**Folding camera drone for online sale**

**Who it is for**
- First-time pilots, 14 and up, who want a pocketable four-rotor drone that sends live pictures to a phone.
- We sell it online only. Most returns on such toys are for parts broken in the post or in the first crashes.

**Size and mass**
- Ready to fly, over guards and turning rotors: within 330 × 280 × 60 mm.
- Folded, guards off: within 140 × 110 × 60 mm, to fit our mailing box.
- Take-off mass: 101 g, the figure on the listing.

**Flight**
- 3.7 V supply, 16 W in flight, 0.18 h (about 11 minutes) on a charge.
- Indoors and in calm air outdoors.

**Use**
- Folds and unfolds by hand; arms stay put in both positions.
- Camera tilts by hand from level to straight down and stays there.
- Battery swaps without tools. It charges in 2.5 hours from a 5 V, 0.5 A USB supply through the Micro-B cable we already stock.
- Guards come off by hand and touch a wall before the rotors do, from any side.
- A blocked rotor must not burn anything out.

**Knocks**
- Survives a 1 m fall onto a hard floor, flying or boxed.
- A broken arm or rotor can be replaced with a small screwdriver.

**Volume, cost and maker**
- 100,000 a year.
- US$13 ex works, battery included.
- The maker is a toy moulder with a hand assembly line. Side-acting mould slides must be justified part by part, and line workers don't shim or adjust, so parts must locate each other.

**Design reasoning**

**What 101 g and 11 minutes demand**

The flight needs 16 W × 0.18 h = 2.9 Wh. One 900 mAh lithium cell holds 3.7 V × 0.9 Ah = 3.3 Wh, so a flight uses 86% of it. The cell weighs 19 g, and a larger one would eat into the mass target.

My mass estimate is shells 28 g, boards and screws 8, battery 26, camera 3, four arms 36, legs 1.6 and rotors 8.8: about 111 g, or 116 g with guards. That misses 101 g, so I size the drive for 116 g. Each rotor must then lift 29 g in hover, with something over for climbing.

**Large slow rotors, geared**

The ideal power to hover falls as rotor diameter grows. A 112 mm rotor sweeps 99 cm² and needs about 1 W ideally to lift 29 g. Direct drive would want rotors of about 55 mm. At equal efficiency they would take 112/55 times the power, about 33 W, and halve the flight time.

Brushless motors would last longer, but each needs its own three-phase controller. The price aim decides for brushed coreless motors, each switched by a single transistor.

The motor is a 7 × 20 mm can at 16,000 rpm a volt, which gives 0.60 mN·m per ampere. A 9-tooth pinion on a 48-tooth gear gives 5.33 to 1.
- Hover at 6,000 rpm takes an estimated 3.3 mN·m at the rotor, or 0.62 at the motor. The motor gives 0.78 at 1.3 A.
- Full throttle at 7,700 rpm takes 5.4 mN·m, or 1.01 at the motor. It gives 1.19 at 2 A.

The difference covers gear and bearing losses. I estimate 47 g of thrust on a full cell, 1.6 times the weight per rotor.

**Two arms in one space**

The box allows 110 mm of width. If front and rear arms fold side by side at one height, each side needs 19.7 mm of body, a 19.4 mm pod and 5 mm to the outer arm's centreline. A folded blade adds 15 mm. That makes 59 mm a side, or 118 mm.

So the arms fold at two heights and cross. The rear arms' rims stand at 5 mm and the front ones at 28.5 mm; a rear hub tops out at 27.5 mm. The front arms therefore need legs, while the rear pods land on their own short feet. The front legs sweep through the rear arms' place, so the rear arms fold first.

Height then settles the motor's position. Upright, its 20 mm plus 9 mm of hub and blades makes 29 mm a layer; two layers on a 5 mm foot come to 63 mm. Laid in the arm, it drives a crown gear, and the pod is only 14.5 mm high.

Rigid rotors fail on length. A folded front rotor sits 37 mm behind centre, so a fixed blade would reach 93 mm back and make the package 160 mm long. Turned crosswise, it would make it 177 mm wide. Each blade swings on a post instead and flings out in flight. Free blades also give way in a crash.

**Keeping the mesh and the bushes out of trouble**

Saddles in the arm and cradles in its cover enclose the motor, so rigid plastic takes the tooth force. A sponge pad only keeps the can from turning. The gear is acetal, which runs dry against the nylon pinion.

The 2 mm stainless shaft runs in two sintered bronze bushes. Its collar carries the lift into the upper one. The cover lies under the pod's rim, so a landing load passes from foot to arm wall and not through the bushes. Four crush ribs centre the cover without adjustment.

**Hinges that hold without a lock button**

Each arm's barrel is trapped between two mouldings: a 7 mm boss enters from below and a 6 mm journal enters a seat above. Full lift gives 0.46 N × 70 mm = 32 N·mm. Over the 7 mm between the supports that is under 5 N.

A moulded spring tongue drops into one groove when the arm is open and another when it is folded. I estimate 0.2 N·m of hold when open, or 3 N at the pod, varying widely with friction. The rotors' directions are chosen so that drag presses each arm against its open stop. The motor leads pass through the hollow pivot, where they twist instead of bending sharply.

**Body, battery and wiring**

The middle frame carries everything. The nose tray and top cover trap the front pivots between them, the lower shell and frame the rear ones. At 100,000 a year, moulds pay for themselves. The shells are ABS with walls of about 0.9 mm, which mass demands. Blades and guards are PP, which bends before it breaks. Most shapes draw straight; the camera bracket justifies two slides for its cheeks.

The battery slides in from the tail onto two brass blades, and a hooked tongue in the lower shell holds it. Charging takes 0.9 Ah / 0.5 A = 1.8 h plus the final taper, about two hours.

The flight board lies above the battery, with keyed plugs for the motors. A blocked motor would draw 5.1 A. The controller reads each side's current while its motors are switched on, and stops all four when it stays over the limit for 0.2 s. At full throttle the limit is 4.5 A. At half throttle a blocked motor draws about 2.6 A and its neighbour an estimated 0.6 A, together too little to trip that, so the limit falls in step with the side's mean throttle. At half it is 2.25 A, between the 1.2 A of two turning motors and the 3.2 A of a blocked side.

**A camera that stays where it is put**

The camera turns on two trunnions between cheeks, with squeezed foam washers for friction. I estimate 15 mN·m. The camera needs at most 3 g at 9 mm, about 0.3 mN·m. A loop in the ribbon allows the full tilt.

Cell, motors, bushes, camera, video module and screws are bought.

**Building and mending it**

1. Build each arm: bushes, shaft with gear, hub, motor, cover, then blades and cap.
2. Fit contacts and video module to the frame, then the nose with its lights, the camera and the flight board.
3. Seat the rear arms from below and screw on the lower shell.
4. Seat the front arms from above, press in the plugs and close the top cover.
5. Slide in the battery and push on the guards.

One screw frees a pair of blades. The hub under them is pushed onto a flat of the shaft, and a screwdriver in the 3 mm gap below its plate is meant to prise it off. A rear arm comes out with the lower shell and a front arm with the top cover, though its plug means lifting the top cover in both cases. With the battery out, a driver reaches the cover's inner screws through the belly.

**Check against the brief**

- Open size: met, 296 × 248 × 53 mm against 330 × 280 × 60. The wider guard bows called for below may add up to 16 mm each at nose and tail.
- Folded size: met, 123 × 99 × 51 mm over the loose blades, against 140 × 110 × 60.
- Take-off mass: missed, about 111 g, or 116 g with guards, before the wider bows. With walls at 0.9 mm and 86% of the cell in use I see no cheap way to shed 15 g: may the listing give the weighed mass instead?
- 3.7 V: met. 16 W and 0.18 h: to be tested; the energy sum allows them.
- Indoor and calm-air flight: to be tested. Thrust falls to an estimated 1.4 times weight at 3.7 V, so climb fades as the cell empties.
- Folding by hand: met, once the guards are off and the blades laid back. Hold in both positions: to be tested, since it depends on dry friction.
- Camera tilt: met, from 1.5° above level to 91° down. Its hold is to be tested.
- Live pictures on a phone: to be tested for quality and range, over the 2.4 GHz Wi-Fi module.
- Battery swap and Micro-B socket: met. Charge in 2.5 hours: to be tested, about two expected.
- Guards off by hand: to be tested, at an estimated 14 N.
- Guards first at a wall: missed. Sideways they lead the blades, 148 mm against 141 mm from the centreline. Nose-on and tail-on the blade tips lead by about 15 and 19 mm. Wider bows must replace them, reaching past the tips at nose, tail and side but open toward the arm so that they still pull off over the foot's barbs, and lift and flight time be worked out again with their added mass. The model that follows doesn't have these bows, and can't be released without them.
- Blocked rotor: to be tested at full and at part throttle, and at start-up, where the falling limit must not trip by itself.
- 1 m fall: to be tested.
- Repair with a screwdriver: met for arms and blades, not yet shown for hubs. A hub pressed on a knurl would stay for good, and a broken one would mean a new arm; hence the flat. Its 0.04 mm press stretches the 1.86 mm ABS bore by 2%, so creep and cracking have to be worked out, and the hub's hold in flight and the force to prise it off tested.
- Mould slides: justified for the camera bracket, whose cheek bores lie across the draw.
- Parts that locate each other: not yet met at the drive. Saddles, bush seats and crush ribs set the mesh without shims, but moulding scatter has still to be summed against its 0.1 mm backlash. Pushed from above, the gear can sink 0.2 mm to its lower bush, while its teeth use up the backlash and wedge in the pinion after about 0.09 mm. Its hub must be lengthened so that the bush stops it first.
- 100,000 a year: suits the moulded parts. The hand line's time, with 44 screws a drone, has to be worked out.
- US$13: not costed, which must be done before release. Brushed motors, a single cell, straight-drawn mouldings and tapping screws serve it.

design.py (build123d, millimetres) builds the pieces and their assembly, and ends with product, the parts list, where each made piece names the folder of its shop programs. Its other words: bodies: what moves as one, the first standing still; joins: how the copies of a body hold; joints: a tree, each at 0 in the pose drawn; stops: copies that meet at the end of a range; couples: gears, screws, belts and cables; followers: pushed along until they touch; cables: drawn only; order: each copy with the way it comes from, and how far; show: about six seconds of the product at work; limbs: a latch, tab or flap that bends as part of its piece; yearly: how many are made in a year; spec: the ratings, loads, sizes and flows of such a product; drives: what moves each axis; tools: tool points with their payload; balances: it walks, flies, swims or balances. Part 1 of 3:

FILE: design.py
"""Folding camera quadcopter. The nose points to -y, the drone's left is +x."""
import functools
import math

from build123d import *


WALL, PLATE, DRAFT, PLAY, RUNNING, SLIT = 0.9, 1, 0.8, 0.1, 0.15, 1
PAD, PAD_GAP = 1.2, 0.8  # foam, free and squeezed
BODY_SCREW, BODY_PILOT, BODY_CLEAR, BODY_BOSS = 1.7, 1.35, 1.9, 3.6
FINE_SCREW, FINE_PILOT, FINE_CLEAR, FINE_BOSS, FINE_HEAD = 1.4, 1.1, 1.6, 3.2, 2.8
SCREW_LENGTH, HUB_SCREW_LENGTH, COVER_SCREW_LENGTH, PILOT_DEPTH = 5, 4, 6, 4.8

# Axes: the hinge, the height of the arm's rim, and the arm's heading from +x when open and when folded
ARM_LENGTH = 70
FRONT_HINGE, FRONT_Z, FRONT_OPEN, FRONT_FOLDED = (20.5, -32), 28.5, -31, 80
REAR_HINGE, REAR_Z, REAR_OPEN, REAR_FOLDED = (21.6, 37.3), 5, 26, -80
CAMERA_AXIS, CAMERA_TILT, CAMERA_UP, CAMERA_DOWN = (0, -51.5, 17), 16, -17.5, 75

# Arm: the origin is on the rotor's axis at the rim, and +x points outward
ARM_HALF, ARM_TOP, ARM_BEVEL, NECK_LOW, NECK_TOP = 5, 12.2, 0.4, 2.8, 10.1
FRONT_RAMP, REAR_RAMP = (-52, -55.5), (-44.5, -51)
REAR_STEP, STEP_SLOPE = (-50.5, -55.5), 25  # a step's ends: on the side that folds in, and on the other
FRONT_STEP = (-46.5, -54)  # set further out, to pass under the wing when folded
POD_D, POD_TOP, POD_BLEND, CROWN_D, CROWN_TOP = 19.4, 12.8, 2.5, 17, 14.5
BULGE, BULGE_TOP = [(2, -9.3), (12.4, -5.8, 5), (12.4, 5.8, 5), (2, 9.3)], 7.4
POD_RIB_D, POD_RIB_R, POD_RIB_ANGLE, POD_RIB_TOP = 3.2, 9.3, 38, 11.8
EARS, EAR_D, EAR_TOP, EAR_SEAT, LUG_TOP = [(-11, -6.1), (-11, 6.1), (-38, 0)], 4.8, 4, 2.6, 9.6
POD_SCREW, POD_BOSS_D, SEAM_X = (10.3, 0), 3, EARS[0][0] - EAR_D / 2  # outboard of the seam the cover lies under the arm's rim
LIP_TOP, LIP_LEAD, COVER_RIB, COVER_RIBS = 2.8, 0.4, 1.1, (35, 90, 152)  # the cover's pilot in the pod, and its ribs' thickness and headings
CRUSH_D, CRUSH_HEADING, CRUSH_ALONG = 0.9, 130, 4.5  # four crush ribs centre the pilot: two on the round, two along the bulge
VENT_FIRST, VENT_PITCH, VENT_ROWS, VENT_SIZE = -12.5, 5, 4.2, (2.8, 1.5)
BARREL_D, BARREL_BORE, JOURNAL_D, WIRE_BORE, WIRE_SLOT = 10.4, 7.15, 6, 3.6, 2.2
NECK_WALL, NECK_DEEP, NECK_STIFF, GROMMET_D, GROMMET_BORE, GROMMET = 1.9, 10, 13, 2.5, 1.7, (3, 6)
FRONT_JOURNAL, REAR_JOURNAL, PIVOT_D, PIVOT_HEIGHT, PIVOT_SHOULDER = 1.8, 3, 7, 2.4, 9
FOOT_X, FOOT_D, FOOT_BORE, FOOT_HEIGHT = 3.4, 10, 8, 5
LEG_ROOT, LEG_TIP = (8.6, 2.8), (5.8, 2.2)  # across the flats, and corner radius
BARB, BARB_WIDTH, BARB_HOLD = 0.45, 3.4, 55  # two on the foot catch under the guard's sleeve, and let go at about 14 N

# Detent: a tapered tongue whose nose has a steep flank for the open arm and a gentle one for the folded arm
TONGUE_LENGTH, TONGUE_ROOT, TONGUE_TIP, TONGUE_HEIGHT, TONGUE_END, TONGUE_MARGIN = 13, 3, 1.5, 7, 1.1, 0.5
DETENT_DEPTH, DETENT_PRELOAD, NOSE_LAND, NOSE_LEAD, GENTLE_FLANK = 0.65, 0.22, 0.6, 0.5, 40
FRONT_DETENT, REAR_DETENT = (165, 45), (180, 50)  # the nose's heading from the hinge, and its steep flank

# Drive: a 7 x 20 coreless motor, a 9-tooth pinion and a 48-tooth crown gear
MOTOR_D, MOTOR_LENGTH, MOTOR_SHAFT, MOTOR_FACE, MOTOR_Z, SADDLES = 7, 20, 1, -10.2, 5.6, (-15, -26.5)
CRADLES = (-11.4, SADDLES[1])
MOTOR_PAD_AT, MOTOR_PAD, COVER_VENTS, COVER_VENT_WIDTH = -21.5, (7, 6, 1.6), [(-15.7, 4.4), (-31.5, 6), (-47, 10)], 3.6
MODULE, PINION_TEETH, GEAR_TEETH, SHIFT, BACKLASH, PINION_WIDTH, PINION_X = 0.3, 9, 48, 0.3, 0.1, 3, -9.3
TEETH_IN, TEETH_OUT, GEAR_RIM_IN, GEAR_WEB, GEAR_TOP, GEAR_HUB_D = 7, 7.8, 6.5, 7.9, 8.9, 4.4
BUSH_D, BUSH_LENGTH, BUSH_BOSS, LOWER_BUSH, UPPER_BUSH = 4, 2, 6.2, 1.7, 10
SHAFT_D, SHAFT_LOW, SHAFT_TOP, THRUST_D, THRUST_THICK = 2, 1.3, 16.8, 3.2, 0.7
FLOAT_UP, FLOAT_DOWN = 0.05, 0.2  # running, the shaft's collar bears on the upper bush; pressed from above, the gear's hub bears on the lower one
GEAR_HUB = (LOWER_BUSH + BUSH_LENGTH + FLOAT_DOWN, UPPER_BUSH - FLOAT_UP - THRUST_THICK)
GEAR_KNURL_D, GEAR_KNURL, KNURL_BITE, BUSH_PRESS = 2.1, (4.9, GEAR_HUB[1]), 0.1, 0.04  # the knurl over its crests, which cut into the gear's bore
HUB_SEAT_D, SHAFT_FLAT, HUB_PRESS = 1.9, 0.6, 0.04  # the shaft's upper end, and its flat's distance from the axis: the hub is pushed on, and can be prised off

# Rotor
HUB_NECK_D, HUB_LOW, HUB_PLATE, HUB_D, LOBE_D, HUB_BOSS_D, HUB_TOP = 5.8, 13.3, 17.6, 11, 6.6, 6, 22.5
BLADE_PIVOT, BLADE_POST_D, BLADE_ROOT, BLADE_EDGE, BLADE_CAMBER, BLADE_SWING = 7, 2.6, 1.6, 0.8, 0.04, 109
BLADE_Z = HUB_PLATE + PLATE + PLAY + BLADE_ROOT / 2
CAP_Z = BLADE_Z + BLADE_ROOT / 2 + PLAY
CAP_SEAT = CAP_Z + PLATE
# distance from the pivot, leading edge, trailing edge, pitch angle, thickness
BLADE = [(2.5, 2.7, -2.7, 0, 1.2), (6, 3.4, -3.4, 6, 1.3), (10.5, 4.8, -5.4, 18, 1.2), (17, 6, -8, 22, 1.1),
         (27, 5.8, -7.8, 20, 1), (37, 4.6, -6.2, 17, 0.9), (45, 3.2, -4.6, 15, 0.85), (49, 1.4, -2.8, 14, 0.85)]

# Guard
GUARD_LOW, COLLAR_SIDE, COLLAR_TOP, COLLAR_END, COLLAR_WALL, SLEEVE_LOW, SLEEVE_GRIP = -1, 3.8, 5.4, -6.2, 0.9, -3, 0.1
JAW_SPRING, JAW_WINDOW = 1.6, 8  # the collar's front wall, which springs: its thickness and free width
RAIL_WIDTH, RAIL_HEIGHT, RAIL_OUT, RAIL_START, RAIL_LEVEL, RAIL_RISE = 2.4, 2.6, 10.7, -2, 14, 3.5
RAIL_PAD = [(5, 7.7), (17.5, 7.7), (18.5, 8.6), (5, 8.6)]  # thickens each rail's root on its inner side
RAIL_BEND_X, RAIL_BEND_R, RAIL_SLOPE, GUARD_REACH, GUARD_TOP, GUARD_CORNER, GUARD_BAR = 41.5, 26, 60, 67.5, 24.6, 3.8, 2.8

# Body: outlines are the left half from nose to tail, as (x, y) or (x, y, corner radius)
BELLY_Z, RIM_Z, DECK_Z, WING_Z, NOSE_FLOOR, FRAME_FRONT = 5, 7.6, 27, 38.8, 33.4, -44.3
FRAME = [(18.4, FRAME_FRONT, 1.6), (19.7, -5), (19.7, 20), (18.3, 35), (16.4, 47.4, 3), (0, 52, 45)]
BELLY = [(18.4, FRAME_FRONT, 2.5), (19.7, -5), (19.7, 26), (26, 31.5, 5), (27.7, 40, 5), (22.5, 45.3), (16.4, 47.4), (0, 52, 45)]
HOUSING = [(12, 17), (19.5, 17), (28.2, 27, 1.5), (27.7, 40, 3), (22.5, 45.3), (17, 46.9), (12, 46.9)]
HOUSING_ROOF = [(31, 0), (31, 20.6), (18.4, 26.6)]
HOUSING_SIDE = [(10, 0), (50, 0), (50, 20), (35, 26.4), (10, 28)]
HOUSING_BEAD, BEAD_TOP = [(19.5, 17.4), (21.4, 19.6), (20, 36), (18, 36), (19.5, 20)], 27.6
HULL_FRONT, HULL_DRAFT = -7.3, 3
HULL = [(19.4, -16), (19.4, 20), (18, 35), (15.6, 47, 4.5), (0, 51.7, 45)]
NOSE = [(0, -68.9, 62), (16, -65), (25, -57.4)]
WING = [*NOSE, (27.2, -43), (27.6, -17.5), (16, -3.7)]
TRAY = [*NOSE, (27.2, -43), (27, -28, 5), (22, -25.6), (16.3, -25.6), (19.4, HULL_FRONT - 0.3)]
TRAY_SIDE = [(-72, 37.4), (-62, NOSE_FLOOR), (-46.4, NOSE_FLOOR), (-44.4, DECK_Z), (0, DECK_Z), (0, 45), (-72, 45)]
TRAY_FRONT = [(23.4, DECK_Z - 1), (28, 38), (28, 45)]
# y, ridge height, crease (x, z), shoulder (x, z), height at x = 30
ROOF = [(-70, 44.3, 15.3, 43.9, 20.5, 43.6, 42.9), (-52, 45.2, 15.5, 44.5, 20.7, 43.8, 42.2), (-30, 45.2, 15.3, 44.3, 20.9, 42.8, 41.1),
        (-7, 44.2, 15, 43.2, 21, 41.1, 39.6), (16, 42.1, 14.2, 41.1, 21, 37, 34), (36, 39.2, 13.2, 38.4, 21, 33.4, 30), (53, 36, 12.4, 35.3, 21, 29.8, 26)]
ROOF_WALL, TRAY_FLOOR, WING_BEVEL = 0.95, 1.1, 0.8
BUTTON_Y, BUTTON_D, BUTTON_SLIT, BUTTON_NECK, BUTTON_ROOT, PLUNGER_Y, PLUNGER_D = -7.2, 7, 1.25, 4.8, -1, -9.4, 2.2
WINDOW_Y, WINDOW_Z, WINDOW_SLOPE, WINDOW_SIZE, WINDOW_FLANGE = 14, 42, -5.8, (21, 4.8), 1.2
LENS = [(0, 36.4), (15.3, 36.4), (17, 34.8), (20.5, 34.8), (23.7, 36), (24.1, WING_Z - 1), (24.1, WING_Z + 1), (23.8, 42.1), (0, 42.4)]  # seen from the front
LENS_LIP, LENS_LIP_HALF, LENS_FACETS, FACET_PITCH, LENS_MID = 0.4, 9, (11, 4), (3.3, 1.4), 39.3
LAMP_X, LAMP_Z, LAMP_RING_X, LAMP_RING_D = 20.2, 38.3, 20.8, 3.8
LENS_BAR, FACET_FIELD = [(14.7, 36.7), (15.5, 36.7), (19.1, 41.9), (18.3, 41.9)], [(13.9, 36.5), (17.8, 42.1)]
LAMP_RIM = [(16.1, 36.5), (17.2, 35.2), (20.4, 35.2), (23.4, 36.3), (23.7, WING_Z), (23.5, 41.8), (19.8, 41.9)]
BROW_Z, BROW_LOW, BROW_HIGH = 24.2, [(10.8, -57.6, 1.5), (14.2, -54), (15.6, -44.5)], [(11.6, -60.2, 1.5), (14.8, -55), (16.2, -44.5)]
BROW_PANEL, BROW_SUNK, BROW_RIBS, BROW_RIB_PITCH, BROW_RIB = [(9.4, 23), (8.4, 32)], 0.2, 6, 1.2, (15.6, 0.7)
CHEEK_X, CHEEK_THICK, CHEEK_D = 11.4, 2.6, 10.2

# Camera: the origin is on the tilt axis, and +z is the line of sight
CAMERA_WIDTH, CAMERA_HEIGHT, CAMERA_FACE, CAMERA_CORNER, DRUM_D, WASHER_D = 19.4, 14, 8.4, 2.2, 10.4, 10.2
DRUM_END = CHEEK_X - PAD_GAP
BEZEL_WINDOW, OBJECTIVE_D, OBJECTIVE_RING, OUTER_RING, SENSOR, SENSOR_Z = (14, 9.2, 2.4), 6.4, 8.7, 11.4, 8, (1.4, 4.4)
TRUNNION_D, TRUNNION_IN, TRUNNION_NECK_D, TRUNNION_NECK, TRUNNION_CAP_D, TRUNNION_CAP = 4, 8.7, 5.6, 14.1, 8, (15.2, 16.5)
CAMERA_SCREW_X, CAMERA_SEAT, RIBBON_SLOT = 6.4, -1.3, (5, 1.4)

# Inside the body
BELLY_SCREWS = [(12.8, -39.2, 1.4), (16.6, 20.2, 7.5), (16.2, 43.5, 0)]  # x, y, and how far the boss is raised
DECK_SCREW, TRAY_SCREW, NOSE_SCREW, BROW_SCREW = (10, 40.5), (8, -39), (22, -48.3), (7, -55.4)
BOARD_Z, BOARD_THICK, BOARD_HALF, BOARD_FRONT, BOARD_BACK, BOARD_SCREWS = 29.6, 0.8, 14, -23, 21, [(11.3, -20.3), (11.3, 18.3)]
BOARD_TOP = BOARD_Z + BOARD_THICK
MOTOR_SOCKET_X, FRONT_SOCKET_Y, REAR_SOCKET_Y, AERIAL_PAD = 10.9, -15.1, 13.1, (0, 19.2)
MOTOR_SOCKET, MOTOR_POLE_PITCH = (4.3, 4.2, 1.4), 1.2  # JST ACH, two poles, with its plug, which passes the arm's pivot
SWITCH_SIZE, SWITCH_STEM, SWITCH_TRAVEL, PLUNGER_GAP = (3, 2.5, 1.2), (1.5, 0.4), 0.15, 0.3
BAROMETER_AT, BAROMETER_SIZE, FOAM_SIZE = (8.6, 5.6), (2, 2.5, 0.95), (5, 5, 3)
VIDEO_SOCKET_AT, LIGHT_SOCKET_AT, SOCKET_DEPTH, SOCKET_HEIGHT = (-4, -15.6), (4.6, -15.6), 2.9, 4.25
LIGHT_Y, LIGHT_SIZE, LIGHT_LOW, LIGHT_PADS = -51.8, (46, 7), 34.8, (-1.4, 1.4)
VIDEO_Y, VIDEO_Z, VIDEO_SIZE, VIDEO_SCREW_X = -30.5, 19.2, (28, 12, 0.8), 11.6
BATTERY_HALF, BATTERY_FRONT, BATTERY_BACK, BATTERY_LOW, BATTERY_MID, BATTERY_TOP = 13.8, -12.5, 50.4, 7.7, 13.2, 18.7
CELL, CELL_FRONT, CELL_TAB_X, CELL_PAD, RECEPTACLE = (25, 48, 8), -0.2, 6.6, (10, 7, PAD), (12.4, 4)  # the case leaves the cell 0.5 in width and length, and 1.1 to swell
USB_Y, USB_SHELL, USB_MOUTH, CHARGE_LAMP = -6.8, (7.4, 2.4, 5), (6.9, 1.85), (-9.5, -6.8)  # USB Micro-B receptacle
CONTACT_X, CONTACT_THICK, CONTACT_WIDTH, CONTACT_PAD, CONTACT_TIP = 3.5, 0.46, 2.8, 4.4, -8.5
CONTACT_SCREW_Y, CONTACT_PEG_Y, CONTACT_WIRE_Y = -15.2, -18.2, -21
CONTACT_Z = BATTERY_MID - CONTACT_THICK / 2
LATCH_ROOT, LATCH_Y, LATCH_END, LATCH_HALF, LATCH_THICK = 31, 44.5, 56, 6, 1.2
LATCH_BITE, LATCH_LAND, LATCH_RAMP, LATCH_SWING = 1.2, 0.6, 30, 6.5


# Features

def both(half):
    """A symmetric outline from its half."""
    return [*half, *[(-p[0], *p[1:]) for p in reversed(half) if p[0] > 0]]


def sided(points, side):
    return [(side * p[0], *p[1:]) for p in points]


def pairs(*points):
    return [(side * x, *rest) for x, *rest in points for side in (1, -1)]


def box(x0, x1, y0, y1, r=0):
    return [(x, y, r) for x, y in ((x0, y0), (x1, y0), (x1, y1), (x0, y1))]


def polar(centre, radius, angle):
    return centre[0] + radius * math.cos(math.radians(angle)), centre[1] + radius * math.sin(math.radians(angle))


def anticlockwise(points):
    area = sum(a[0] * b[1] - a[1] * b[0] for a, b in zip(points, points[1:] + points[:1]))
    return points if area > 0 else points[::-1]


def inset(points, by):
    """The outline moved inward."""
    points, moved = anticlockwise(points), []
    for a, p, b in zip(points[-1:] + points, points, points[1:] + points[:1]):
        u, v = Vector(p[0] - a[0], p[1] - a[1]).normalized(), Vector(b[0] - p[0], b[1] - p[1]).normalized()
        shift = Vector(-u.Y - v.Y, u.X + v.X) * (by / (1 + u.dot(v)))
        radius = max(p[2] - math.copysign(1, u.cross(v).Z) * by, 0.3) if p[2:] and p[2] else 0
        moved.append((p[0] + shift.X, p[1] + shift.Y, radius))
    return moved


def outline(points, plane=Plane.XY):
    points = anticlockwise(points)
    with BuildSketch(plane) as sketch:
        Polygon(*[p[:2] for p in points], align=None)
        for p in points:
            if p[2:] and p[2]:
                fillet(sketch.vertices().sort_by_distance((p[0], p[1], 0))[0], p[2])
    return sketch.sketch


def lean(height, draft=DRAFT):
    return abs(height) * math.tan(math.radians(draft))


def prism(points, z0, z1, draft=DRAFT, mode=Mode.ADD, plane=Plane.XY):
    """The outline at z0, drawn to z1 and narrowing by the draft."""
    if draft:
        loft([outline(points, plane.offset(z0)), outline(inset(points, lean(z1 - z0, draft)), plane.offset(z1))], ruled=True, mode=mode)
    else:
        extrude(outline(points, plane.offset(z0)), z1 - z0, dir=plane.z_dir, mode=mode)


def across(points, plane, half=90, mode=Mode.ADD):
    """A side or front view, drawn through both ways."""
    prism(points, -half, half, 0, mode, plane)


def turned(profile, at=(0, 0), mode=Mode.ADD):
    """A half section (radius, z), revolved about an upright axis."""
    revolve(outline(profile, Plane((*at, 0), x_dir=(0, 1, 0), z_dir=(1, 0, 0))), Axis((*at, 0), (0, 0, 1)), mode=mode)


def post(at, d, z0, z1, draft=DRAFT, mode=Mode.ADD):
    """A round boss, or the hole of a core pin: d at z0, narrowing toward z1."""
    turned([(0, z0), (d / 2, z0), (d / 2 - lean(z1 - z0, draft), z1), (0, z1)], at, mode)


def bore(at, d, z0, z1, lead=0.0, draft=0.0):
    """A hole from its mouth at z0, with a lead-in."""
    mouth = [(d / 2 + lead, z0), (d / 2, z0 + math.copysign(lead, z1 - z0))] if lead else [(d / 2, z0)]
    turned([(0, z0), *mouth, (d / 2 - lean(z1 - z0, draft), z1), (0, z1)], at, Mode.SUBTRACT)


def pilot(at, d, z0, z1):
    """The cored hole for a tapping screw."""
    bore(at, d + 0.04, z0, z1, 0.2, 0.6)


def rod(plane, d, length, mode=Mode.ADD):
    with BuildSketch(plane) as sketch:
        Circle(d / 2)
    extrude(sketch.sketch, length, mode=mode)


def about(centre, heading, points):
    """An outline given along a heading and to its left."""
    return [(*polar(polar(centre, u, heading), v, heading + 90), *rest) for u, v, *rest in points]


NOSE_TIP = BARREL_D / 2 - DETENT_DEPTH - DETENT_PRELOAD


def nose_outline(front, tip, slack=(0, 0), deeper=0.0):
    """A detent's nose or groove about its hinge, with its land at the radius tip. Slack moves the steep and the gentle flank out."""
    (_, steep), way = (FRONT_DETENT, -1) if front else (REAR_DETENT, 1)
    steep_side, gentle_side = ([(tip + rise, side * way * (NOSE_LAND / 2 + gap + rise / math.tan(math.radians(flank)))) for rise in (-deeper, 1)]
                               for side, flank, gap in zip((1, -1), (steep, GENTLE_FLANK), slack))
    return [*steep_side, *gentle_side[::-1]]


def tongue_place(front, side, points):
    hinge, (heading, _) = (FRONT_HINGE, FRONT_DETENT) if front else (REAR_HINGE, REAR_DETENT)
    return sided(about(hinge, heading, points), side)


def tongue_outline(front, heel=0.0):
    """The root lies on the line of the holding force; the heel goes on into what carries it."""
    face, line = BARREL_D / 2 - PLAY, (BARREL_D - DETENT_DEPTH) / 2 + PLAY
    end = min(v for _, v in nose_outline(front, NOSE_TIP)) - PLAY
    root = [(line + way * TONGUE_ROOT / 2, TONGUE_LENGTH) for way in (-1, 1)]
    return [(face, end), (face, TONGUE_END), root[0], *[(u, v + heel) for u, v in root if heel], root[1], (face + TONGUE_TIP, end)]


def tongue_window(front, side):
    (_, end), _, (inner, root), _, (back, _) = tongue_outline(front)
    near = NOSE_TIP - PLAY
    return tongue_place(front, side, [(near, end - TONGUE_MARGIN), (near, TONGUE_LENGTH / 2), (inner - PLAY, root), (back + TONGUE_MARGIN, root), (back + TONGUE_MARGIN, end - TONGUE_MARGIN)])


def detent_tongue(front, side, floor, low, heel):
    """A spring tongue over a window in the floor. Its nose lifts by 0.9 under 12 N, and holds the open arm with about 0.2 N m"""
    top = low + TONGUE_HEIGHT
    prism(tongue_window(front, side), floor - 2 * PLATE, low, 0, Mode.SUBTRACT)
    prism(tongue_place(front, side, tongue_outline(front, heel)), low, top, 0.6)
    prism(tongue_place(front, side, tongue_outline(front, heel)[2:6]), floor, low, 0)
    prism(tongue_place(front, side, nose_outline(front, NOSE_TIP)), low, top - NOSE_LEAD, 0)
    loft([outline(tongue_place(front, side, points), Plane.XY.offset(z)) for z, points in (  # the lead-in for the barrel
        (top - NOSE_LEAD, nose_outline(front, NOSE_TIP)), (top, [(max(u, NOSE_TIP + NOSE_LEAD), v) for u, v in nose_outline(front, NOSE_TIP)]))], ruled=True)


def pivot_boss(at, floor, shoulder):
    """The boss that enters an arm's barrel from below"""
    r, top = PIVOT_D / 2, shoulder + PIVOT_HEIGHT
    turned([(0, floor), (PIVOT_SHOULDER / 2 + 0.1, floor), (PIVOT_SHOULDER / 2, shoulder), (r, shoulder), (r - lean(PIVOT_HEIGHT, 0.6), top - 0.4), (r - 0.4, top), (0, top)], at)


def swing(hinge, opened, folded):
    """The room that an arm's neck sweeps; its two straight sides are the stops."""
    way = math.copysign(90, folded - opened)
    start, end = polar(hinge, ARM_HALF + 0.05, opened - way), polar(hinge, ARM_HALF + 0.05, folded + way)
    return [start, polar(start, 26, opened), polar(hinge, 34, (opened + folded) / 2), polar(end, 26, folded), end]


# Body

@functools.cache
def roof(lower=0.0):
    """All that lies under the top cover's crowned and creased roof."""
    sections = []
    for y, ridge, crease_x, crease_z, shoulder_x, shoulder_z, edge_z in ROOF:
        flank = [(crease_x - lower / 4, crease_z - lower), (shoulder_x - lower / 3, shoulder_z - lower), (30, edge_z - 1.1 * lower), (30, 20)]
        with BuildSketch(Plane.XZ.offset(-y)) as section:
            with BuildLine():
                Polyline(*both(flank))
                ThreePointArc(both(flank)[-1], (0, ridge - lower), flank[0])
            make_face()
        sections.append(section.sketch)
    with BuildPart() as under:
        loft(sections)
    return under.part


def hull():
    """The top cover's waist and tail."""
    with BuildPart() as form:
        prism(both(HULL), DECK_Z, 47, HULL_DRAFT)
        across([(HULL_FRONT, DECK_Z), (60, DECK_Z), (60, 47), (HULL_FRONT - lean(47 - DECK_Z), 47)], Plane.YZ, mode=Mode.INTERSECT)
    return form.part


def cover_room(wall, low=0.0):
    """The room inside the top cover."""
    with BuildPart() as room:
        prism(inset(both(WING), wall), WING_Z - low, 47, HULL_DRAFT)
        add(hull(), mode=Mode.SUBTRACT)
        prism(inset(both(HULL), wall), DECK_Z - low, 47, HULL_DRAFT)
        add(roof(ROOF_WALL * wall / WALL), mode=Mode.INTERSECT)
    return room.part


WINDOW_PLANE = Plane((0, WINDOW_Y, WINDOW_Z), x_dir=(1, 0, 0), z_dir=(0, -math.sin(math.radians(WINDOW_SLOPE)), math.cos(math.radians(WINDOW_SLOPE))))
WINDOW_SEAT = -1.3


def window_outline(more):
    length, width = (size + 2 * more for size in WINDOW_SIZE)
    with BuildSketch(Plane((0, WINDOW_Y, WINDOW_Z - 6))) as sketch:
        SlotOverall(length, width, rotation=90)
    return sketch.sketch


def window_slab(more, z0, z1):
    """The window's outline, between two planes that slope with the roof."""
    with BuildPart() as slab:
        extrude(window_outline(more), 12)
        prism(box(-20, 20, -30, 30), z0, z1, 0, Mode.INTERSECT, WINDOW_PLANE)
    return slab.part


def lens_opening(mode=Mode.SUBTRACT):
    prism(inset(both(LENS), -PLAY), 54.5, 90, 0, mode, Plane.XZ)


PLUNGER_Z = BOARD_TOP + SWITCH_SIZE[2] + SWITCH_STEM[1] + PLUNGER_GAP


def make_top_cover():
    with BuildPart() as inside:  # bosses and seats, trimmed to the roof
        for screw, low in ((DECK_SCREW, DECK_Z), (TRAY_SCREW, DECK_Z + TRAY_FLOOR), (NOSE_SCREW, NOSE_FLOOR + TRAY_FLOOR)):
            for at in pairs(screw):
                post(at, BODY_BOSS, low, 46, -0.6)
        for at in pairs(FRONT_HINGE):
            post(at, JOURNAL_D + 2.4, WING_Z, 46, -DRAFT)
        for side in (1, -1):  # ribs brace each arm's seat against the nearest screws
            for x, y in (TRAY_SCREW, NOSE_SCREW):
                heading = math.degrees(math.atan2(y - FRONT_HINGE[1], x - FRONT_HINGE[0]))
                prism(sided([polar(end, WALL / 2, heading + turn) for end, turn in ((FRONT_HINGE, 90), ((x, y), 90), ((x, y), -90), (FRONT_HINGE, -90))], side), WING_Z, 46, -0.6)
        prism(box(-TRAY_SCREW[0], TRAY_SCREW[0], TRAY_SCREW[1] - WALL / 2, TRAY_SCREW[1] + WALL / 2), WING_Z + 1.2, 46, -0.6)
        for at in pairs(FRONT_HINGE):
            bore(at, JOURNAL_D + RUNNING, WING_Z, 46, 0.3, 0.6)
        for side in (1, -1):
            prism(sided(box(7.5, 8.5, LIGHT_Y - 3, LIGHT_Y + 2), side), LIGHT_LOW + LIGHT_SIZE[1] + PLAY, 46, -DRAFT)
        post((0, PLUNGER_Y), PLUNGER_D, PLUNGER_Z, 46, -0.6)
        add(window_slab(WINDOW_FLANGE + 0.3, WINDOW_SEAT, 2))
        add(roof(ROOF_WALL / 2), mode=Mode.INTERSECT)
    with BuildPart() as cover:
        prism(both(WING), WING_Z, 47, HULL_DRAFT)
        add(hull())
        add(roof(), mode=Mode.INTERSECT)
        chamfer([edge for edge in cover.edges() if min(abs(v.X) for v in edge.vertices()) > NOSE[-1][0] - 1 and min(v.Z for v in edge.vertices()) > WING_Z + 0.5], WING_BEVEL)
        add(cover_room(WALL), mode=Mode.SUBTRACT)
        lens_opening()
        add(inside.part)
        for screw, low in ((DECK_SCREW, DECK_Z), (TRAY_SCREW, DECK_Z + TRAY_FLOOR), (NOSE_SCREW, NOSE_FLOOR + TRAY_FLOOR)):
            for at in pairs(screw):
                pilot(at, BODY_PILOT, low, low + COVER_SCREW_LENGTH - 0.2)
        extrude(window_outline(0), 12, mode=Mode.SUBTRACT)
        with BuildSketch(Plane((0, BUTTON_Y, 41))):  # the slit that frees the power button
            Circle(BUTTON_D / 2 + BUTTON_SLIT)
            with Locations((0, 0)):
                Rectangle(BUTTON_NECK + 2 * BUTTON_SLIT, BUTTON_ROOT - BUTTON_Y, align=(Align.CENTER, Align.MIN))
                Rectangle(BUTTON_NECK, 10, align=(Align.CENTER, Align.MIN), mode=Mode.SUBTRACT)
            Circle(BUTTON_D / 2, mode=Mode.SUBTRACT)
        extrude(amount=6, mode=Mode.SUBTRACT)
        with BuildPart(mode=Mode.SUBTRACT):  # the ring on the button
            turned([(2.1, 42), (2.6, 42), (2.6, 46), (2.1, 46)], (0, BUTTON_Y))
            add(roof(0.2), mode=Mode.SUBTRACT)
    return cover.part


def make_red_window():
    with BuildPart() as window:
        add(window_slab(-PLAY, WINDOW_SEAT, 0))
        add(window_slab(WINDOW_FLANGE, WINDOW_SEAT - PLATE, WINDOW_SEAT))
    return window.part


NOSE_PLAN = both([*NOSE, (34, -49.8), (34, 0)])


def nose_band(outer, inner):
    """What lies between two depths behind the nose's face."""
    with BuildPart() as band:
        prism(inset(NOSE_PLAN, outer), 30, 46, 0)
        prism(inset(NOSE_PLAN, inner), 30, 46, 0, Mode.SUBTRACT)
    return band.part


LENS_THICK, LIP_DEPTH, LENS_HOLLOW = 2.3, 1.2, 15


def make_nose_lens():
    columns, rows = LENS_FACETS
    with BuildPart() as lips:  # they hook behind the cover and the tray
        prism(box(-LENS_LIP_HALF, LENS_LIP_HALF, LENS[0][1] - LENS_LIP, LENS[-1][1] + LENS_LIP), 55, 72, 0, plane=Plane.XZ)
        add(nose_band(LIP_DEPTH, LENS_THICK), mode=Mode.INTERSECT)
    with BuildPart() as texture:  # rows of facets, a slanted bar at each end, and a ring and a rim round each lamp
        with BuildSketch(Plane.XZ.offset(55)):
            with Locations((0, LENS_MID)), GridLocations(*FACET_PITCH, columns, rows):
                Rectangle(FACET_PITCH[0] - 0.6, FACET_PITCH[1] - 0.6)
            add(outline(both(FACET_FIELD)), mode=Mode.INTERSECT)
            for side in (1, -1):
                add(outline(sided(LENS_BAR, side)))
                add(outline(sided(LAMP_RIM, side)))
                add(outline(sided(inset(LAMP_RIM, 0.5), side)), mode=Mode.SUBTRACT)
            with Locations(*pairs((LAMP_RING_X, LAMP_Z))):
                Circle(LAMP_RING_D / 2)
                Circle(LAMP_RING_D / 2 - 0.8, mode=Mode.SUBTRACT)
        extrude(amount=17)
        add(nose_band(-0.25, 0.5), mode=Mode.INTERSECT)
    with BuildPart() as hollow:
        prism(box(-LENS_HOLLOW, LENS_HOLLOW, LENS[0][1] + 1.2, LENS[-1][1] - 1.4), 50, 72, 0, plane=Plane.XZ)
        add(nose_band(LIP_DEPTH, LENS_THICK + 1), mode=Mode.INTERSECT)
    with BuildPart() as lens:
        prism(both(LENS), 54.5, 70, 0.6, plane=Plane.XZ)
        add(nose_band(0.05, LENS_THICK), mode=Mode.INTERSECT)
        add(lips.part)
        add(hollow.part, mode=Mode.SUBTRACT)
        add(texture.part)
    return lens.part


def tray_form(wall=0.0, top=WING_Z):
    """The nose tray's outside, or with a wall its room."""
    with BuildPart() as form:
        prism(inset(both(TRAY), wall), top, DECK_Z - 1)
        across(inset(TRAY_SIDE, TRAY_FLOOR * wall / WALL), Plane.YZ, mode=Mode.INTERSECT)
        across(inset(both(TRAY_FRONT), wall), Plane.XZ, mode=Mode.INTERSECT)
    return form.part


FRONT_SHOULDER, REAR_SHOULDER = FRONT_Z + NECK_LOW - PLAY, REAR_Z + NECK_LOW - PLAY
FRONT_TONGUE_Z, REAR_TONGUE_Z, FRONT_HEEL, REAR_HEEL = FRONT_SHOULDER + 0.2, REAR_SHOULDER + 0.4, 7, 3.5


def tray_openings(mode=Mode.SUBTRACT):
    """For the lens, the flight board and the front arms."""
    lens_opening(mode)
    prism(both([(14.4, -26), (14.6, -22), (18.6, -5)]), DECK_Z, WING_Z + 1, -DRAFT, mode)
    for side in (1, -1):
        prism(sided(swing(FRONT_HINGE, FRONT_OPEN, FRONT_FOLDED), side), FRONT_SHOULDER - 0.2, WING_Z + 1, -DRAFT, mode)


def make_nose_tray():
    floor = DECK_Z + TRAY_FLOOR
    with BuildPart() as inside:
        for side in (1, -1):
            pivot_boss((side * FRONT_HINGE[0], FRONT_HINGE[1]), DECK_Z, FRONT_SHOULDER)
            prism(sided(box(16.2, 17.5, LIGHT_Y - 2.5, LIGHT_Y - BOARD_THICK - PLAY), side), NOSE_FLOOR, WING_Z - 0.3)
            prism(sided(box(10, 11.3, LIGHT_Y + PLAY, LIGHT_Y + 3), side), NOSE_FLOOR, WING_Z - 0.3)
            prism(sided(box(13.8, 15, LIGHT_Y - 2, LIGHT_Y + 1), side), NOSE_FLOOR, LIGHT_LOW)
            prism(sided(box(LIGHT_SIZE[0] / 2 + PLAY, 27, LIGHT_Y - 1.2, LIGHT_Y + 0.4), side), NOSE_FLOOR, WING_Z - 0.3)
            prism(sided(box(4.4, 5.7, -66, -62), side), NOSE_FLOOR, WING_Z - 1.5)
        add(tray_form(WALL / 2), mode=Mode.INTERSECT)
        add(nose_band(-1, LENS_THICK + 0.15), mode=Mode.SUBTRACT)
    with BuildPart() as stop_ribs:  # the open arms bear on them
        near, far = (polar(FRONT_HINGE, ARM_HALF + by, FRONT_OPEN - 90) for by in (-0.2, 2.6))
        for side in (1, -1):
            prism(sided([polar(p, along, FRONT_OPEN) for p, along in ((near, 4), (near, 14), (far, 14), (far, 4))], side), DECK_Z, WING_Z - 0.3)
            prism(sided(box(24.4, 29, -48, -41), side), DECK_Z, WING_Z - 0.3)
            prism(sided(box(21.8, 29, -42, FRONT_HINGE[1] - 2.5), side), DECK_Z, FRONT_SHOULDER - 0.2)
        add(tray_form(WALL / 2), mode=Mode.INTERSECT)
    with BuildPart() as tray:
        add(tray_form())
        add(tray_form(WALL), mode=Mode.SUBTRACT)
        add(stop_ribs.part)
        tray_openings()
        add(inside.part)
        for side in (1, -1):
            prism(sided(TRAY_TIE, side), floor, FRONT_SHOULDER - 0.2)
            x, y = side * FRONT_HINGE[0], FRONT_HINGE[1]
            post((x, y), WIRE_BORE, floor, WING_Z, -DRAFT, Mode.SUBTRACT)
            prism(box(x - side * 5, x, y - WIRE_SLOT / 2, y + WIRE_SLOT / 2), floor, WING_Z, -DRAFT, Mode.SUBTRACT)
            detent_tongue(True, side, floor, FRONT_TONGUE_Z, FRONT_HEEL)
        across(TRAY_SIDE, Plane.YZ, mode=Mode.INTERSECT)
        for at in pairs(TRAY_SCREW):
            bore(at, BODY_CLEAR, DECK_Z, floor)
        for at in pairs(NOSE_SCREW, BROW_SCREW):
            bore(at, BODY_CLEAR, NOSE_FLOOR, NOSE_FLOOR + TRAY_FLOOR)
        for at in pairs(TRAY_PEG):
            bore(at, PEG_D + RUNNING, DECK_Z, floor, 0.2)
        prism(FRONT_OPENING, DECK_Z, floor, 0, Mode.SUBTRACT)
        prism(both([(4, -58, 1.5), (4, -52.4, 1), (9, -52.4, 1), (9, -48, 1)]), NOSE_FLOOR, NOSE_FLOOR + TRAY_FLOOR, 0, Mode.SUBTRACT)  # saves weight
    return tray.part


TRAY_PEG, PEG_D, FRONT_OPENING = (8, -35), 2, box(-5, 5, -39.5, -29, 1.5)
TRAY_TIE = box(11, 20, -27.8, -26.1)  # a rib that ties each pivot in, behind its tongue's window
NOTCH_TOP = REAR_Z + NECK_TOP + 0.3
SOCKET_TOP = NOTCH_TOP + 6.7
STOP_WEB = box(15.4, 24, 42.9, 47)  # joins a rear arm's open stop to the screw boss beside it
STOP_TIE = about(REAR_HINGE, REAR_OPEN, box(1.8, 3.2, 2, 9))  # and, over the arm's neck, to the pivot's seat
CROSS_WALL = [(6, BATTERY_MID + 3), (20, 25), (20, DECK_Z)]  # seen from the front: it stops the battery and joins the contacts' posts to the side walls
BRACE, BRACE_HEADING = [(6, 18.5), (20, 25.5), (20, DECK_Z)], -33  # the same for the rib that braces each post forward, and its heading
BOSS_CORE = 2  # the long bosses are cored from the deck
RIBBON_NOTCH = box(-4, 4, FRAME_FRONT - 1, FRAME_FRONT + 3)
DECK_OPENINGS = [FRONT_OPENING, box(-8, 8, -27, -19.8, 1.5), box(-4.2, 4.2, 38, 46.5, 1.5),  # they save weight and pass the wires
                 both([(11, -11, 2), (11, 1, 1), (15, 1, 1), (15, 14.5, 1), (7.5, 14.5, 1), (7.5, 22.5, 1), (15, 22.5, 2), (14, 35, 2)])]


def frame_form(wall=0.0):
    """The middle frame's outside, or with a wall its room."""
    with BuildPart() as housings:
        for side in (1, -1):
            prism(inset(sided(HOUSING, side), PLATE * wall / WALL), RIM_Z, DECK_Z)
        across(inset(both(HOUSING_ROOF), wall), Plane.XZ, mode=Mode.INTERSECT)
        across(inset(HOUSING_SIDE, wall), Plane.YZ, mode=Mode.INTERSECT)
    with BuildPart() as form:
        prism(inset(both(FRAME), wall), RIM_Z, DECK_Z - wall)
        add(housings.part)
    return form.part


def frame_notches(mode=Mode.SUBTRACT):
    """The openings for the rear arms and the battery."""
    for side in (1, -1):
        prism(sided(swing(REAR_HINGE, REAR_OPEN, REAR_FOLDED), side), RIM_Z, NOTCH_TOP, mode=mode)
    prism(box(-BATTERY_HALF - 0.35, BATTERY_HALF + 0.35, 42, 56), RIM_Z, BATTERY_TOP + 0.2, mode=mode)


def make_middle_frame():
    under = DECK_Z - WALL
    contact_seat = CONTACT_Z + CONTACT_THICK
    with BuildPart() as cross_wall:
        half = CROSS_WALL[-1][0]
        prism(box(-half, half, BATTERY_FRONT - WALL - PLAY, BATTERY_FRONT - PLAY), CROSS_WALL[0][1], DECK_Z, -0.6)
        across(both(CROSS_WALL), Plane.XZ, mode=Mode.INTERSECT)
    with BuildPart() as brace:
        prism(about((CONTACT_X, CONTACT_SCREW_Y), BRACE_HEADING, box(0, BRACE[-1][0], -WALL / 2, WALL / 2)), BRACE[0][1], DECK_Z, -0.6)
        across(both(BRACE), Plane.XZ, mode=Mode.INTERSECT)
    with BuildPart() as inside:
        for *at, lift in pairs(*BELLY_SCREWS):
            post(at, BODY_BOSS, RIM_Z + lift, DECK_Z, -0.6)
        for side in (1, -1):
            x, y, _ = BELLY_SCREWS[1]
            for rib in (box(x, 24, y - 0.5, y + 0.5), [(x - 0.4, y - 0.3), (x + 2.8, y - 4.3), (x + 3.6, y - 3.7), (x + 0.4, y + 0.3)]):  # they brace the boss that holds a rear detent
                prism(sided(rib, side), NOTCH_TOP + PLAY, DECK_Z, -0.6)
            post((side * REAR_HINGE[0], REAR_HINGE[1]), JOURNAL_D + 2.4, NOTCH_TOP - 0.1, DECK_Z, -0.6)
            for x, y0, y1 in ((12, -5, -1), (5.5, 41, 46)):  # ribs over the battery
                prism(sided(box(x, x + 1, y0, y1), side), BATTERY_TOP + 0.2, DECK_Z, -0.6)
            post((side * CONTACT_X, CONTACT_SCREW_Y), BODY_BOSS, contact_seat, DECK_Z, -0.6)
            prism(sided(box(CONTACT_X - 0.7, CONTACT_X + 0.7, CONTACT_PEG_Y - 0.8, CONTACT_SCREW_Y), side), contact_seat, DECK_Z, -0.6)
            post((side * CONTACT_X, CONTACT_PEG_Y), 1.1, contact_seat, contact_seat - 1)
            post((side * VIDEO_SCREW_X, VIDEO_Y), BODY_BOSS, VIDEO_Z + VIDEO_SIZE[2], DECK_Z, -0.6)
        add([cross_wall.part, brace.part, brace.part.mirror(Plane.YZ)])
        add(frame_form(WALL / 2), mode=Mode.INTERSECT)
    with BuildPart() as stop_ribs:  # the open arms bear on them
        for side in (1, -1):
            for rib, low in ((STOP_WEB, RIM_Z), (STOP_TIE, NOTCH_TOP)):
                prism(sided(rib, side), low, DECK_Z, -0.6)
        add(frame_form(WALL / 2), mode=Mode.INTERSECT)
    with BuildPart() as wells:  # over the rear pivots, for the leads
        for at in pairs(REAR_HINGE):
            post(at, JOURNAL_D - 0.6, NOTCH_TOP - 0.1, DECK_Z)
        add(frame_form(WALL), mode=Mode.INTERSECT)
    with BuildPart() as bead:  # along the top of a rear housing
        prism(HOUSING_BEAD, DECK_Z - 3, BEAD_TOP)
        chamfer(bead.edges().group_by(Axis.Z)[-1], 0.6)
    with BuildPart() as frame:
        add(frame_form())
        add([bead.part, bead.part.mirror(Plane.YZ)])
        add(frame_form(WALL), mode=Mode.SUBTRACT)
        add(stop_ribs.part)
        frame_notches()
        add(inside.part)
        for at in pairs(*BOARD_SCREWS):
            post(at, BODY_BOSS, DECK_Z, BOARD_Z)
            post(at, BODY_BOSS, under, under - 2.4)
            pilot(at, BODY_PILOT, BOARD_Z, BOARD_Z - PILOT_DEPTH)
        for at in pairs(TRAY_PEG):
            post(at, PEG_D, DECK_Z, DECK_Z + 1.6, 2)
        prism(box(-3, 3, PLUNGER_Y - 3.2, PLUNGER_Y - 2), DECK_Z, BOARD_Z)  # bears the board under the switch
        for *at, lift in pairs(*BELLY_SCREWS):
            pilot(at, BODY_PILOT, RIM_Z + lift, RIM_Z + lift + PILOT_DEPTH)
        for at in pairs((CONTACT_X, CONTACT_SCREW_Y)):
            pilot(at, BODY_PILOT, contact_seat, contact_seat + PILOT_DEPTH + 0.4)
            bore(at, BOSS_CORE, DECK_Z, contact_seat + PILOT_DEPTH + 0.4 + WALL, 0, 0.6)
        for *at, lift in pairs(*BELLY_SCREWS[:2]):
            bore(at, BOSS_CORE, DECK_Z, RIM_Z + lift + PILOT_DEPTH + WALL, 0, 0.6)
        for at in pairs((VIDEO_SCREW_X, VIDEO_Y)):
            pilot(at, BODY_PILOT, VIDEO_Z + VIDEO_SIZE[2], VIDEO_Z + VIDEO_SIZE[2] + PILOT_DEPTH)
        for at in pairs(DECK_SCREW, TRAY_SCREW):
            bore(at, BODY_CLEAR, under, DECK_Z)
        for side in (1, -1):
            x, y, low = side * REAR_HINGE[0], REAR_HINGE[1], NOTCH_TOP - 0.1
            bore((x, y), JOURNAL_D + RUNNING, low, low + REAR_JOURNAL, 0.3, 0.6)
            prism(box(x - side * 5, x, y - WIRE_SLOT / 2, y + WIRE_SLOT / 2), low, SOCKET_TOP, mode=Mode.SUBTRACT)
        add(wells.part, mode=Mode.SUBTRACT)
        for opening in DECK_OPENINGS:
            prism(opening, under, DECK_Z, 0, Mode.SUBTRACT)
        prism(RIBBON_NOTCH, CAMERA_AXIS[2] - 1, DECK_Z + 1, -DRAFT, Mode.SUBTRACT)
    return frame.part


BELLY_LAND, BELLY_BEVEL, BELLY_DRAFT, BELLY_SEAT, WELL_D, DRIVER_HOLE = 0.9, 33, 25, 6.5, 3.4, 3.6
BELLY_SIDE = [(-50, BELLY_Z + 1.7), (-14, BELLY_Z), (60, BELLY_Z), (60, 30), (-50, 30)]  # the belly rises toward the nose
BELLY_VENTS = [(VIDEO_Y + 2, 15, 7, 4.4), (-6, 22, 5, 4.4), (16.5, 18, 5, 4.4), (6, 16, 2, 30.4)]  # each row's middle, length, count and pitch
PIVOT_WEB = [(14.5, 39), (21, 39), (21, 47), (16.2, 47), (14.5, 44)]  # joins a rear pivot to the rim and to the screw's well beside it
LATCH_SLOT = box(-LATCH_HALF - SLIT, LATCH_HALF + SLIT, LATCH_ROOT, LATCH_END + SLIT)


def catch(y, way, base, crest, half):
    """A bar across the battery's way: a square face at y, and a ramp toward way."""
    run = lean(crest - base, 90 - LATCH_RAMP)
    across([(y, base), (y + way * (LATCH_LAND + run), base), (y + way * LATCH_LAND, crest), (y, crest)], Plane.YZ, half)


def belly_room(wall):
    with BuildPart() as room:
        prism(inset(both(BELLY), wall + 0.2), RIM_Z, BELLY_Z + wall, BELLY_DRAFT)
        across(inset(BELLY_SIDE, wall), Plane.YZ, mode=Mode.INTERSECT)
    return room.part


def make_lower_shell():
    floor, latch_top = BELLY_Z + WALL, BELLY_Z + LATCH_THICK
    with BuildPart() as webs:
        for side in (1, -1):
            prism(sided(PIVOT_WEB, side), floor, RIM_Z - PLAY)
        add(belly_room(WALL / 2), mode=Mode.INTERSECT)
    with BuildPart() as shell:
        prism(both(BELLY), RIM_Z, RIM_Z - BELLY_LAND, 0)
        prism(both(BELLY), RIM_Z - BELLY_LAND, BELLY_Z, BELLY_BEVEL)
        add(belly_room(WALL), mode=Mode.SUBTRACT)
        add(webs.part)
        for side in (1, -1):
            at = (side * REAR_HINGE[0], REAR_HINGE[1])
            pivot_boss(at, floor, REAR_SHOULDER)
            post(at, PIVOT_D - 2.4, floor, RIM_Z + 4, -DRAFT, Mode.SUBTRACT)
            detent_tongue(False, side, floor, REAR_TONGUE_Z, REAR_HEEL)
            prism(sided(box(12, 19, BELLY_SCREWS[1][1], REAR_HINGE[1] - TONGUE_LENGTH), side), floor, RIM_Z - PLAY, 0)  # ties the tongue's root to rail and rim
            prism(sided(box(11.6, 12.6, BATTERY_FRONT, 38), side), floor, BATTERY_LOW - 0.05)  # the battery's rails and guides
            prism(sided(box(BATTERY_HALF + RUNNING, BATTERY_HALF + 1.3, -10, -5), side), floor, BATTERY_MID + 3)
            prism(sided(box(16.2, 17.3, -34, -24), side), floor, RIM_Z + 1.2)  # lips that locate the shell
        prism(box(-8, 8, FRAME_FRONT + 1.1, FRAME_FRONT + 2.2), floor, RIM_Z + 1.2)
        for *at, lift in pairs(*BELLY_SCREWS):  # the middle pair stands tall, and carries the rear tongues
            post(at, WELL_D + 2 * WALL, RIM_Z + lift, floor, -0.6)
            post(at, WELL_D, BELLY_SEAT + lift, BELLY_Z, -0.6, Mode.SUBTRACT)
            bore(at, BODY_CLEAR, BELLY_SEAT + lift, RIM_Z + lift)
        across(BELLY_SIDE, Plane.YZ, mode=Mode.INTERSECT)
        with BuildSketch(Plane.XY.offset(BELLY_Z)):
            add(outline(LATCH_SLOT))
            for y, length, count, pitch in BELLY_VENTS:  # under the video module and the battery
                with Locations((0, y)), GridLocations(pitch, 1, count, 1):
                    SlotOverall(length, 3.2, rotation=90)
            with Locations(*pairs(DECK_SCREW, TRAY_SCREW)):  # with the battery out, a driver reaches the top cover's screws
                Circle(DRIVER_HOLE / 2)
        extrude(amount=RIM_Z - BELLY_Z, mode=Mode.SUBTRACT)
        # the battery's latch: its square hook holds until about 1 N presses the tab behind the tail down
        prism([*box(-LATCH_HALF, LATCH_HALF, LATCH_ROOT - 2, LATCH_END)[:2], *box(-LATCH_HALF, LATCH_HALF, LATCH_ROOT, LATCH_END, 3)[2:]], BELLY_Z, latch_top, 0)
        catch(LATCH_Y, 1, latch_top, BATTERY_LOW - PLAY, LATCH_HALF - 1.2)
    return shell.part


def brow_form(wall=0.0):
    with BuildPart() as form:
        low, high = (inset(both([*half[:-1], (half[-1][0], half[-1][1] + 3 * wall)]), wall) for half in (BROW_LOW, BROW_HIGH))
        loft([outline(low, Plane.XY.offset(BROW_Z + wall)), outline(high, Plane.XY.offset(NOSE_FLOOR))], ruled=True)
    return form.part

def make_camera_bracket():
    _, y, z = CAMERA_AXIS
    r, high = CHEEK_D / 2, BROW_Z + 0.5
    with BuildPart() as cheek:
        with BuildSketch(Plane.YZ.offset(CHEEK_X - 1)):
            with Locations((y, z)):
                Circle(r)
            Polygon((y - 1.6, z), (y + r - 0.1, z), (y + r + 0.6, high), (y - 2, high), align=None, mode=Mode.ADD)
        extrude(amount=CHEEK_THICK + 2)
        prism(box(CHEEK_X + 0.05, CHEEK_X + CHEEK_THICK - 0.05, y - 9, y + 9), z - r, high, -0.6, Mode.INTERSECT)
    with BuildPart() as ribs:  # they carry the cheeks on into the brow's sides
        for side in (1, -1):
            for dy in (-1.6, 2.6):
                prism(sided(box(CHEEK_X - 1.4, 18, y + dy, y + dy + 1.2), side), high, high + 4.5)
        add(brow_form(WALL / 2), mode=Mode.INTERSECT)
    with BuildPart() as panel:  # the sunk field in the brow, with its fine ribs
        prism(both(BROW_PANEL), 50, 65, 0, plane=Plane.XZ)
        add(brow_form().moved(Location((0, BROW_SUNK, 0))), mode=Mode.SUBTRACT)
        for k in range(1, BROW_RIBS + 1):
            top = BROW_PANEL[1][1] - (k - 0.5) * BROW_RIB_PITCH
            face = BROW_LOW[0][1] + (BROW_HIGH[0][1] - BROW_LOW[0][1]) * (top - BROW_Z) / (NOSE_FLOOR - BROW_Z) + BROW_SUNK
            prism(box(-BROW_RIB[0] / 2, BROW_RIB[0] / 2, face + 0.01, face + 1), top, top - BROW_RIB[1], 2, Mode.SUBTRACT)
    with BuildPart() as bracket:
        add(brow_form())
        add(brow_form(WALL + BROW_SUNK), mode=Mode.SUBTRACT)
        for at in pairs(BROW_SCREW):
            post(at, BODY_BOSS, NOSE_FLOOR, BROW_Z + 0.5, -0.6)
            pilot(at, BODY_PILOT, NOSE_FLOOR, NOSE_FLOOR - PILOT_DEPTH)
        add(panel.part, mode=Mode.SUBTRACT)
        across(TRAY_SIDE, Plane.YZ, mode=Mode.SUBTRACT)
        add(cheek.part)
        add(cheek.part.mirror(Plane.YZ))
        add(ribs.part)
        rod(Plane((-20, y, z), z_dir=(1, 0, 0)), TRUNNION_D + RUNNING, 40, Mode.SUBTRACT)
        prism(box(-3.5, 3.5, y - 1.5, -40), BROW_Z, BROW_Z + 2, 0, Mode.SUBTRACT)  # the ribbon's way
    return bracket.part


# Camera

CAMERA_BOX = box(-CAMERA_WIDTH / 2, CAMERA_WIDTH / 2, -CAMERA_HEIGHT / 2, CAMERA_HEIGHT / 2, CAMERA_CORNER)


def drums(way):
    """The halves of the two drums on the tilt axis, solid and drafted from the parting."""
    with BuildPart() as drum:
        rod(Plane.YZ.offset(-DRUM_END - 1), DRUM_D, 2 * DRUM_END + 2)
        prism(box(-DRUM_END, DRUM_END, -8, 8), 0, way * 8, mode=Mode.INTERSECT)
    return drum.part


def trunnion_seat(side, mode=Mode.SUBTRACT):
    rod(Plane((side * (TRUNNION_IN - 0.2), 0, 0), z_dir=(side, 0, 0)), TRUNNION_D + 0.05, 6, mode)


def make_camera_front():
    width, height, corner = BEZEL_WINDOW
    field = inset(box(-width / 2, width / 2, -height / 2, height / 2, corner), 0.05)
    with BuildPart() as ring:
        post((0, 0), OUTER_RING, CAMERA_FACE, CAMERA_FACE + 0.5, 10)
        prism(field, CAMERA_FACE, CAMERA_FACE + 1, 0, Mode.INTERSECT)
    with BuildPart() as front:
        prism(CAMERA_BOX, 0, CAMERA_FACE)
        add(drums(1))
        prism(inset(CAMERA_BOX, WALL + 0.2), 0, CAMERA_FACE - WALL, mode=Mode.SUBTRACT)
        prism(field, CAMERA_FACE, CAMERA_FACE + 0.2, 0)
        add(ring.part)
        post((0, 0), OBJECTIVE_RING, CAMERA_FACE, CAMERA_FACE + 0.8, 10)
        bore((0, 0), OBJECTIVE_D + PLAY, CAMERA_FACE - WALL, CAMERA_FACE + 1, 0.2)
        for side in (1, -1):  # ribs that seat and clock the module
            prism(box(-0.5, 0.5, side * (OBJECTIVE_D / 2 + 0.3), side * 6.4), CAMERA_FACE - 0.5, SENSOR_Z[1])
            prism(box(-2, 2, side * (SENSOR / 2 + 0.05), side * 6.4), CAMERA_FACE - 0.5, SENSOR_Z[0] + 1, 0.6)
        for at in pairs((CAMERA_SCREW_X, 0)):
            post(at, FINE_BOSS, 0, CAMERA_FACE - 0.5, -0.6)
            pilot(at, FINE_PILOT, 0, PILOT_DEPTH)
        for side in (1, -1):
            trunnion_seat(side)
    return front.part


def camera_dome(wall=0.0):
    with BuildPart() as dome:
        rod(Plane.YZ.offset(-12), CAMERA_HEIGHT - 2 * wall - 0.02, 24)
        prism(inset(CAMERA_BOX, wall), 0, -8, mode=Mode.INTERSECT)
    return dome.part


def make_camera_back():
    with BuildPart() as inside:
        for at in pairs((CAMERA_SCREW_X, 0)):
            post(at, 4.7, 0, -8, -0.6)
        add(camera_dome(WALL / 2), mode=Mode.INTERSECT)
    with BuildPart() as back:
        add(camera_dome())
        add(drums(-1))
        add(camera_dome(PLATE), mode=Mode.SUBTRACT)
        add(inside.part)
        for side in (1, -1):  # two fingers hold the module down
            prism(box(-1.5, 1.5, side * 2.6, side * 3.6), SENSOR_Z[0], -5.6, -0.6)
            trunnion_seat(side)
        for at in pairs((CAMERA_SCREW_X, 0)):
            post(at, FINE_HEAD, CAMERA_SEAT, -8, -0.6, Mode.SUBTRACT)
            bore(at, FINE_CLEAR, 0, CAMERA_SEAT)
        prism(box(-RIBBON_SLOT[0] / 2, RIBBON_SLOT[0] / 2, -RIBBON_SLOT[1] / 2, RIBBON_SLOT[1] / 2), -5, -8, 0, Mode.SUBTRACT)
    return back.part


def make_camera_bezel():
    width, height, corner = BEZEL_WINDOW
    with BuildPart() as bezel:
        prism(inset(CAMERA_BOX, lean(CAMERA_FACE)), CAMERA_FACE, CAMERA_FACE + PLATE, 0)
        fillet(bezel.edges().group_by(Axis.Z)[-1], 0.4)
        prism(box(-width / 2, width / 2, -height / 2, height / 2, corner), CAMERA_FACE, CAMERA_FACE + PLATE, -10, Mode.SUBTRACT)
    return bezel.part


def make_trunnion():
    r, cap, (low, top) = TRUNNION_D / 2, TRUNNION_CAP_D / 2, TRUNNION_CAP
    with BuildPart() as trunnion:
        turned([(0, TRUNNION_IN), (r - 0.3, TRUNNION_IN), (r, TRUNNION_IN + 0.3), (r, TRUNNION_NECK),
                (TRUNNION_NECK_D / 2, TRUNNION_NECK), (TRUNNION_NECK_D / 2, low), (cap, low), (cap, top, 0.4), (0, top)])
        post((0, 0), 1.8, TRUNNION_IN, top - 1.3, mode=Mode.SUBTRACT)
    return trunnion.part


def make_friction_washer():  # the pair holds the camera's tilt with about 15 mN m
    with BuildPart() as washer:
        Cylinder(WASHER_D / 2, PAD, align=(Align.CENTER, Align.CENTER, Align.MIN))
        Hole(TRUNNION_D / 2)
    return washer.part


def make_camera_module():
    with BuildPart() as module:
        prism(box(-SENSOR / 2, SENSOR / 2, -SENSOR / 2, SENSOR / 2), *SENSOR_Z, 0)
        r, top = OBJECTIVE_D / 2, CAMERA_FACE + 0.6
        turned([(0, SENSOR_Z[1]), (r, SENSOR_Z[1]), (r, top), (r - 0.7, top), (r - 1.5, top - 0.6), (0, top - 0.2)])
    return module.part


# Arms

HINGE = (-ARM_LENGTH, 0)
COVER_END = -ARM_LENGTH + BARREL_D / 2 + 0.6


def underside(front, lift=0.0):
    """What lies under an arm's rim, seen from the side."""
    start, end = FRONT_RAMP if front else REAR_RAMP
    return [(30, lift), (start + lift / 3, lift), (end + lift / 3, NECK_LOW + lift), (-90, NECK_LOW + lift), (-90, -10), (30, -10)]


def arm_rim(front):
    """The same for the arm itself, whose pod stands on the cover's plate."""
    _, *rest = underside(front)
    return [(30, PLATE), (SEAM_X - RUNNING, PLATE), (SEAM_X - RUNNING - lean(PLATE, 3), 0), *rest]


def pod_plan(by, z0, z1, draft=DRAFT, mode=Mode.ADD):
    """The pod with its bulge, moved inward."""
    post((0, 0), POD_D - 2 * by, z0, z1, draft, mode)
    prism(inset(BULGE, by), z0, z1, draft, mode)


def pod_blend(top):
    """The coves between the arm's flanks and the pod."""
    y = ARM_HALF + POD_BLEND
    x = -math.sqrt((POD_D / 2 + POD_BLEND) ** 2 - y * y)
    with BuildPart() as blend:
        prism([(x, -y), (0, 0), (x, y)], 0, top, 0)
        for side in (1, -1):
            post((x, side * y), 2 * POD_BLEND + PLAY, 0, top, -DRAFT, Mode.SUBTRACT)
    return blend.part
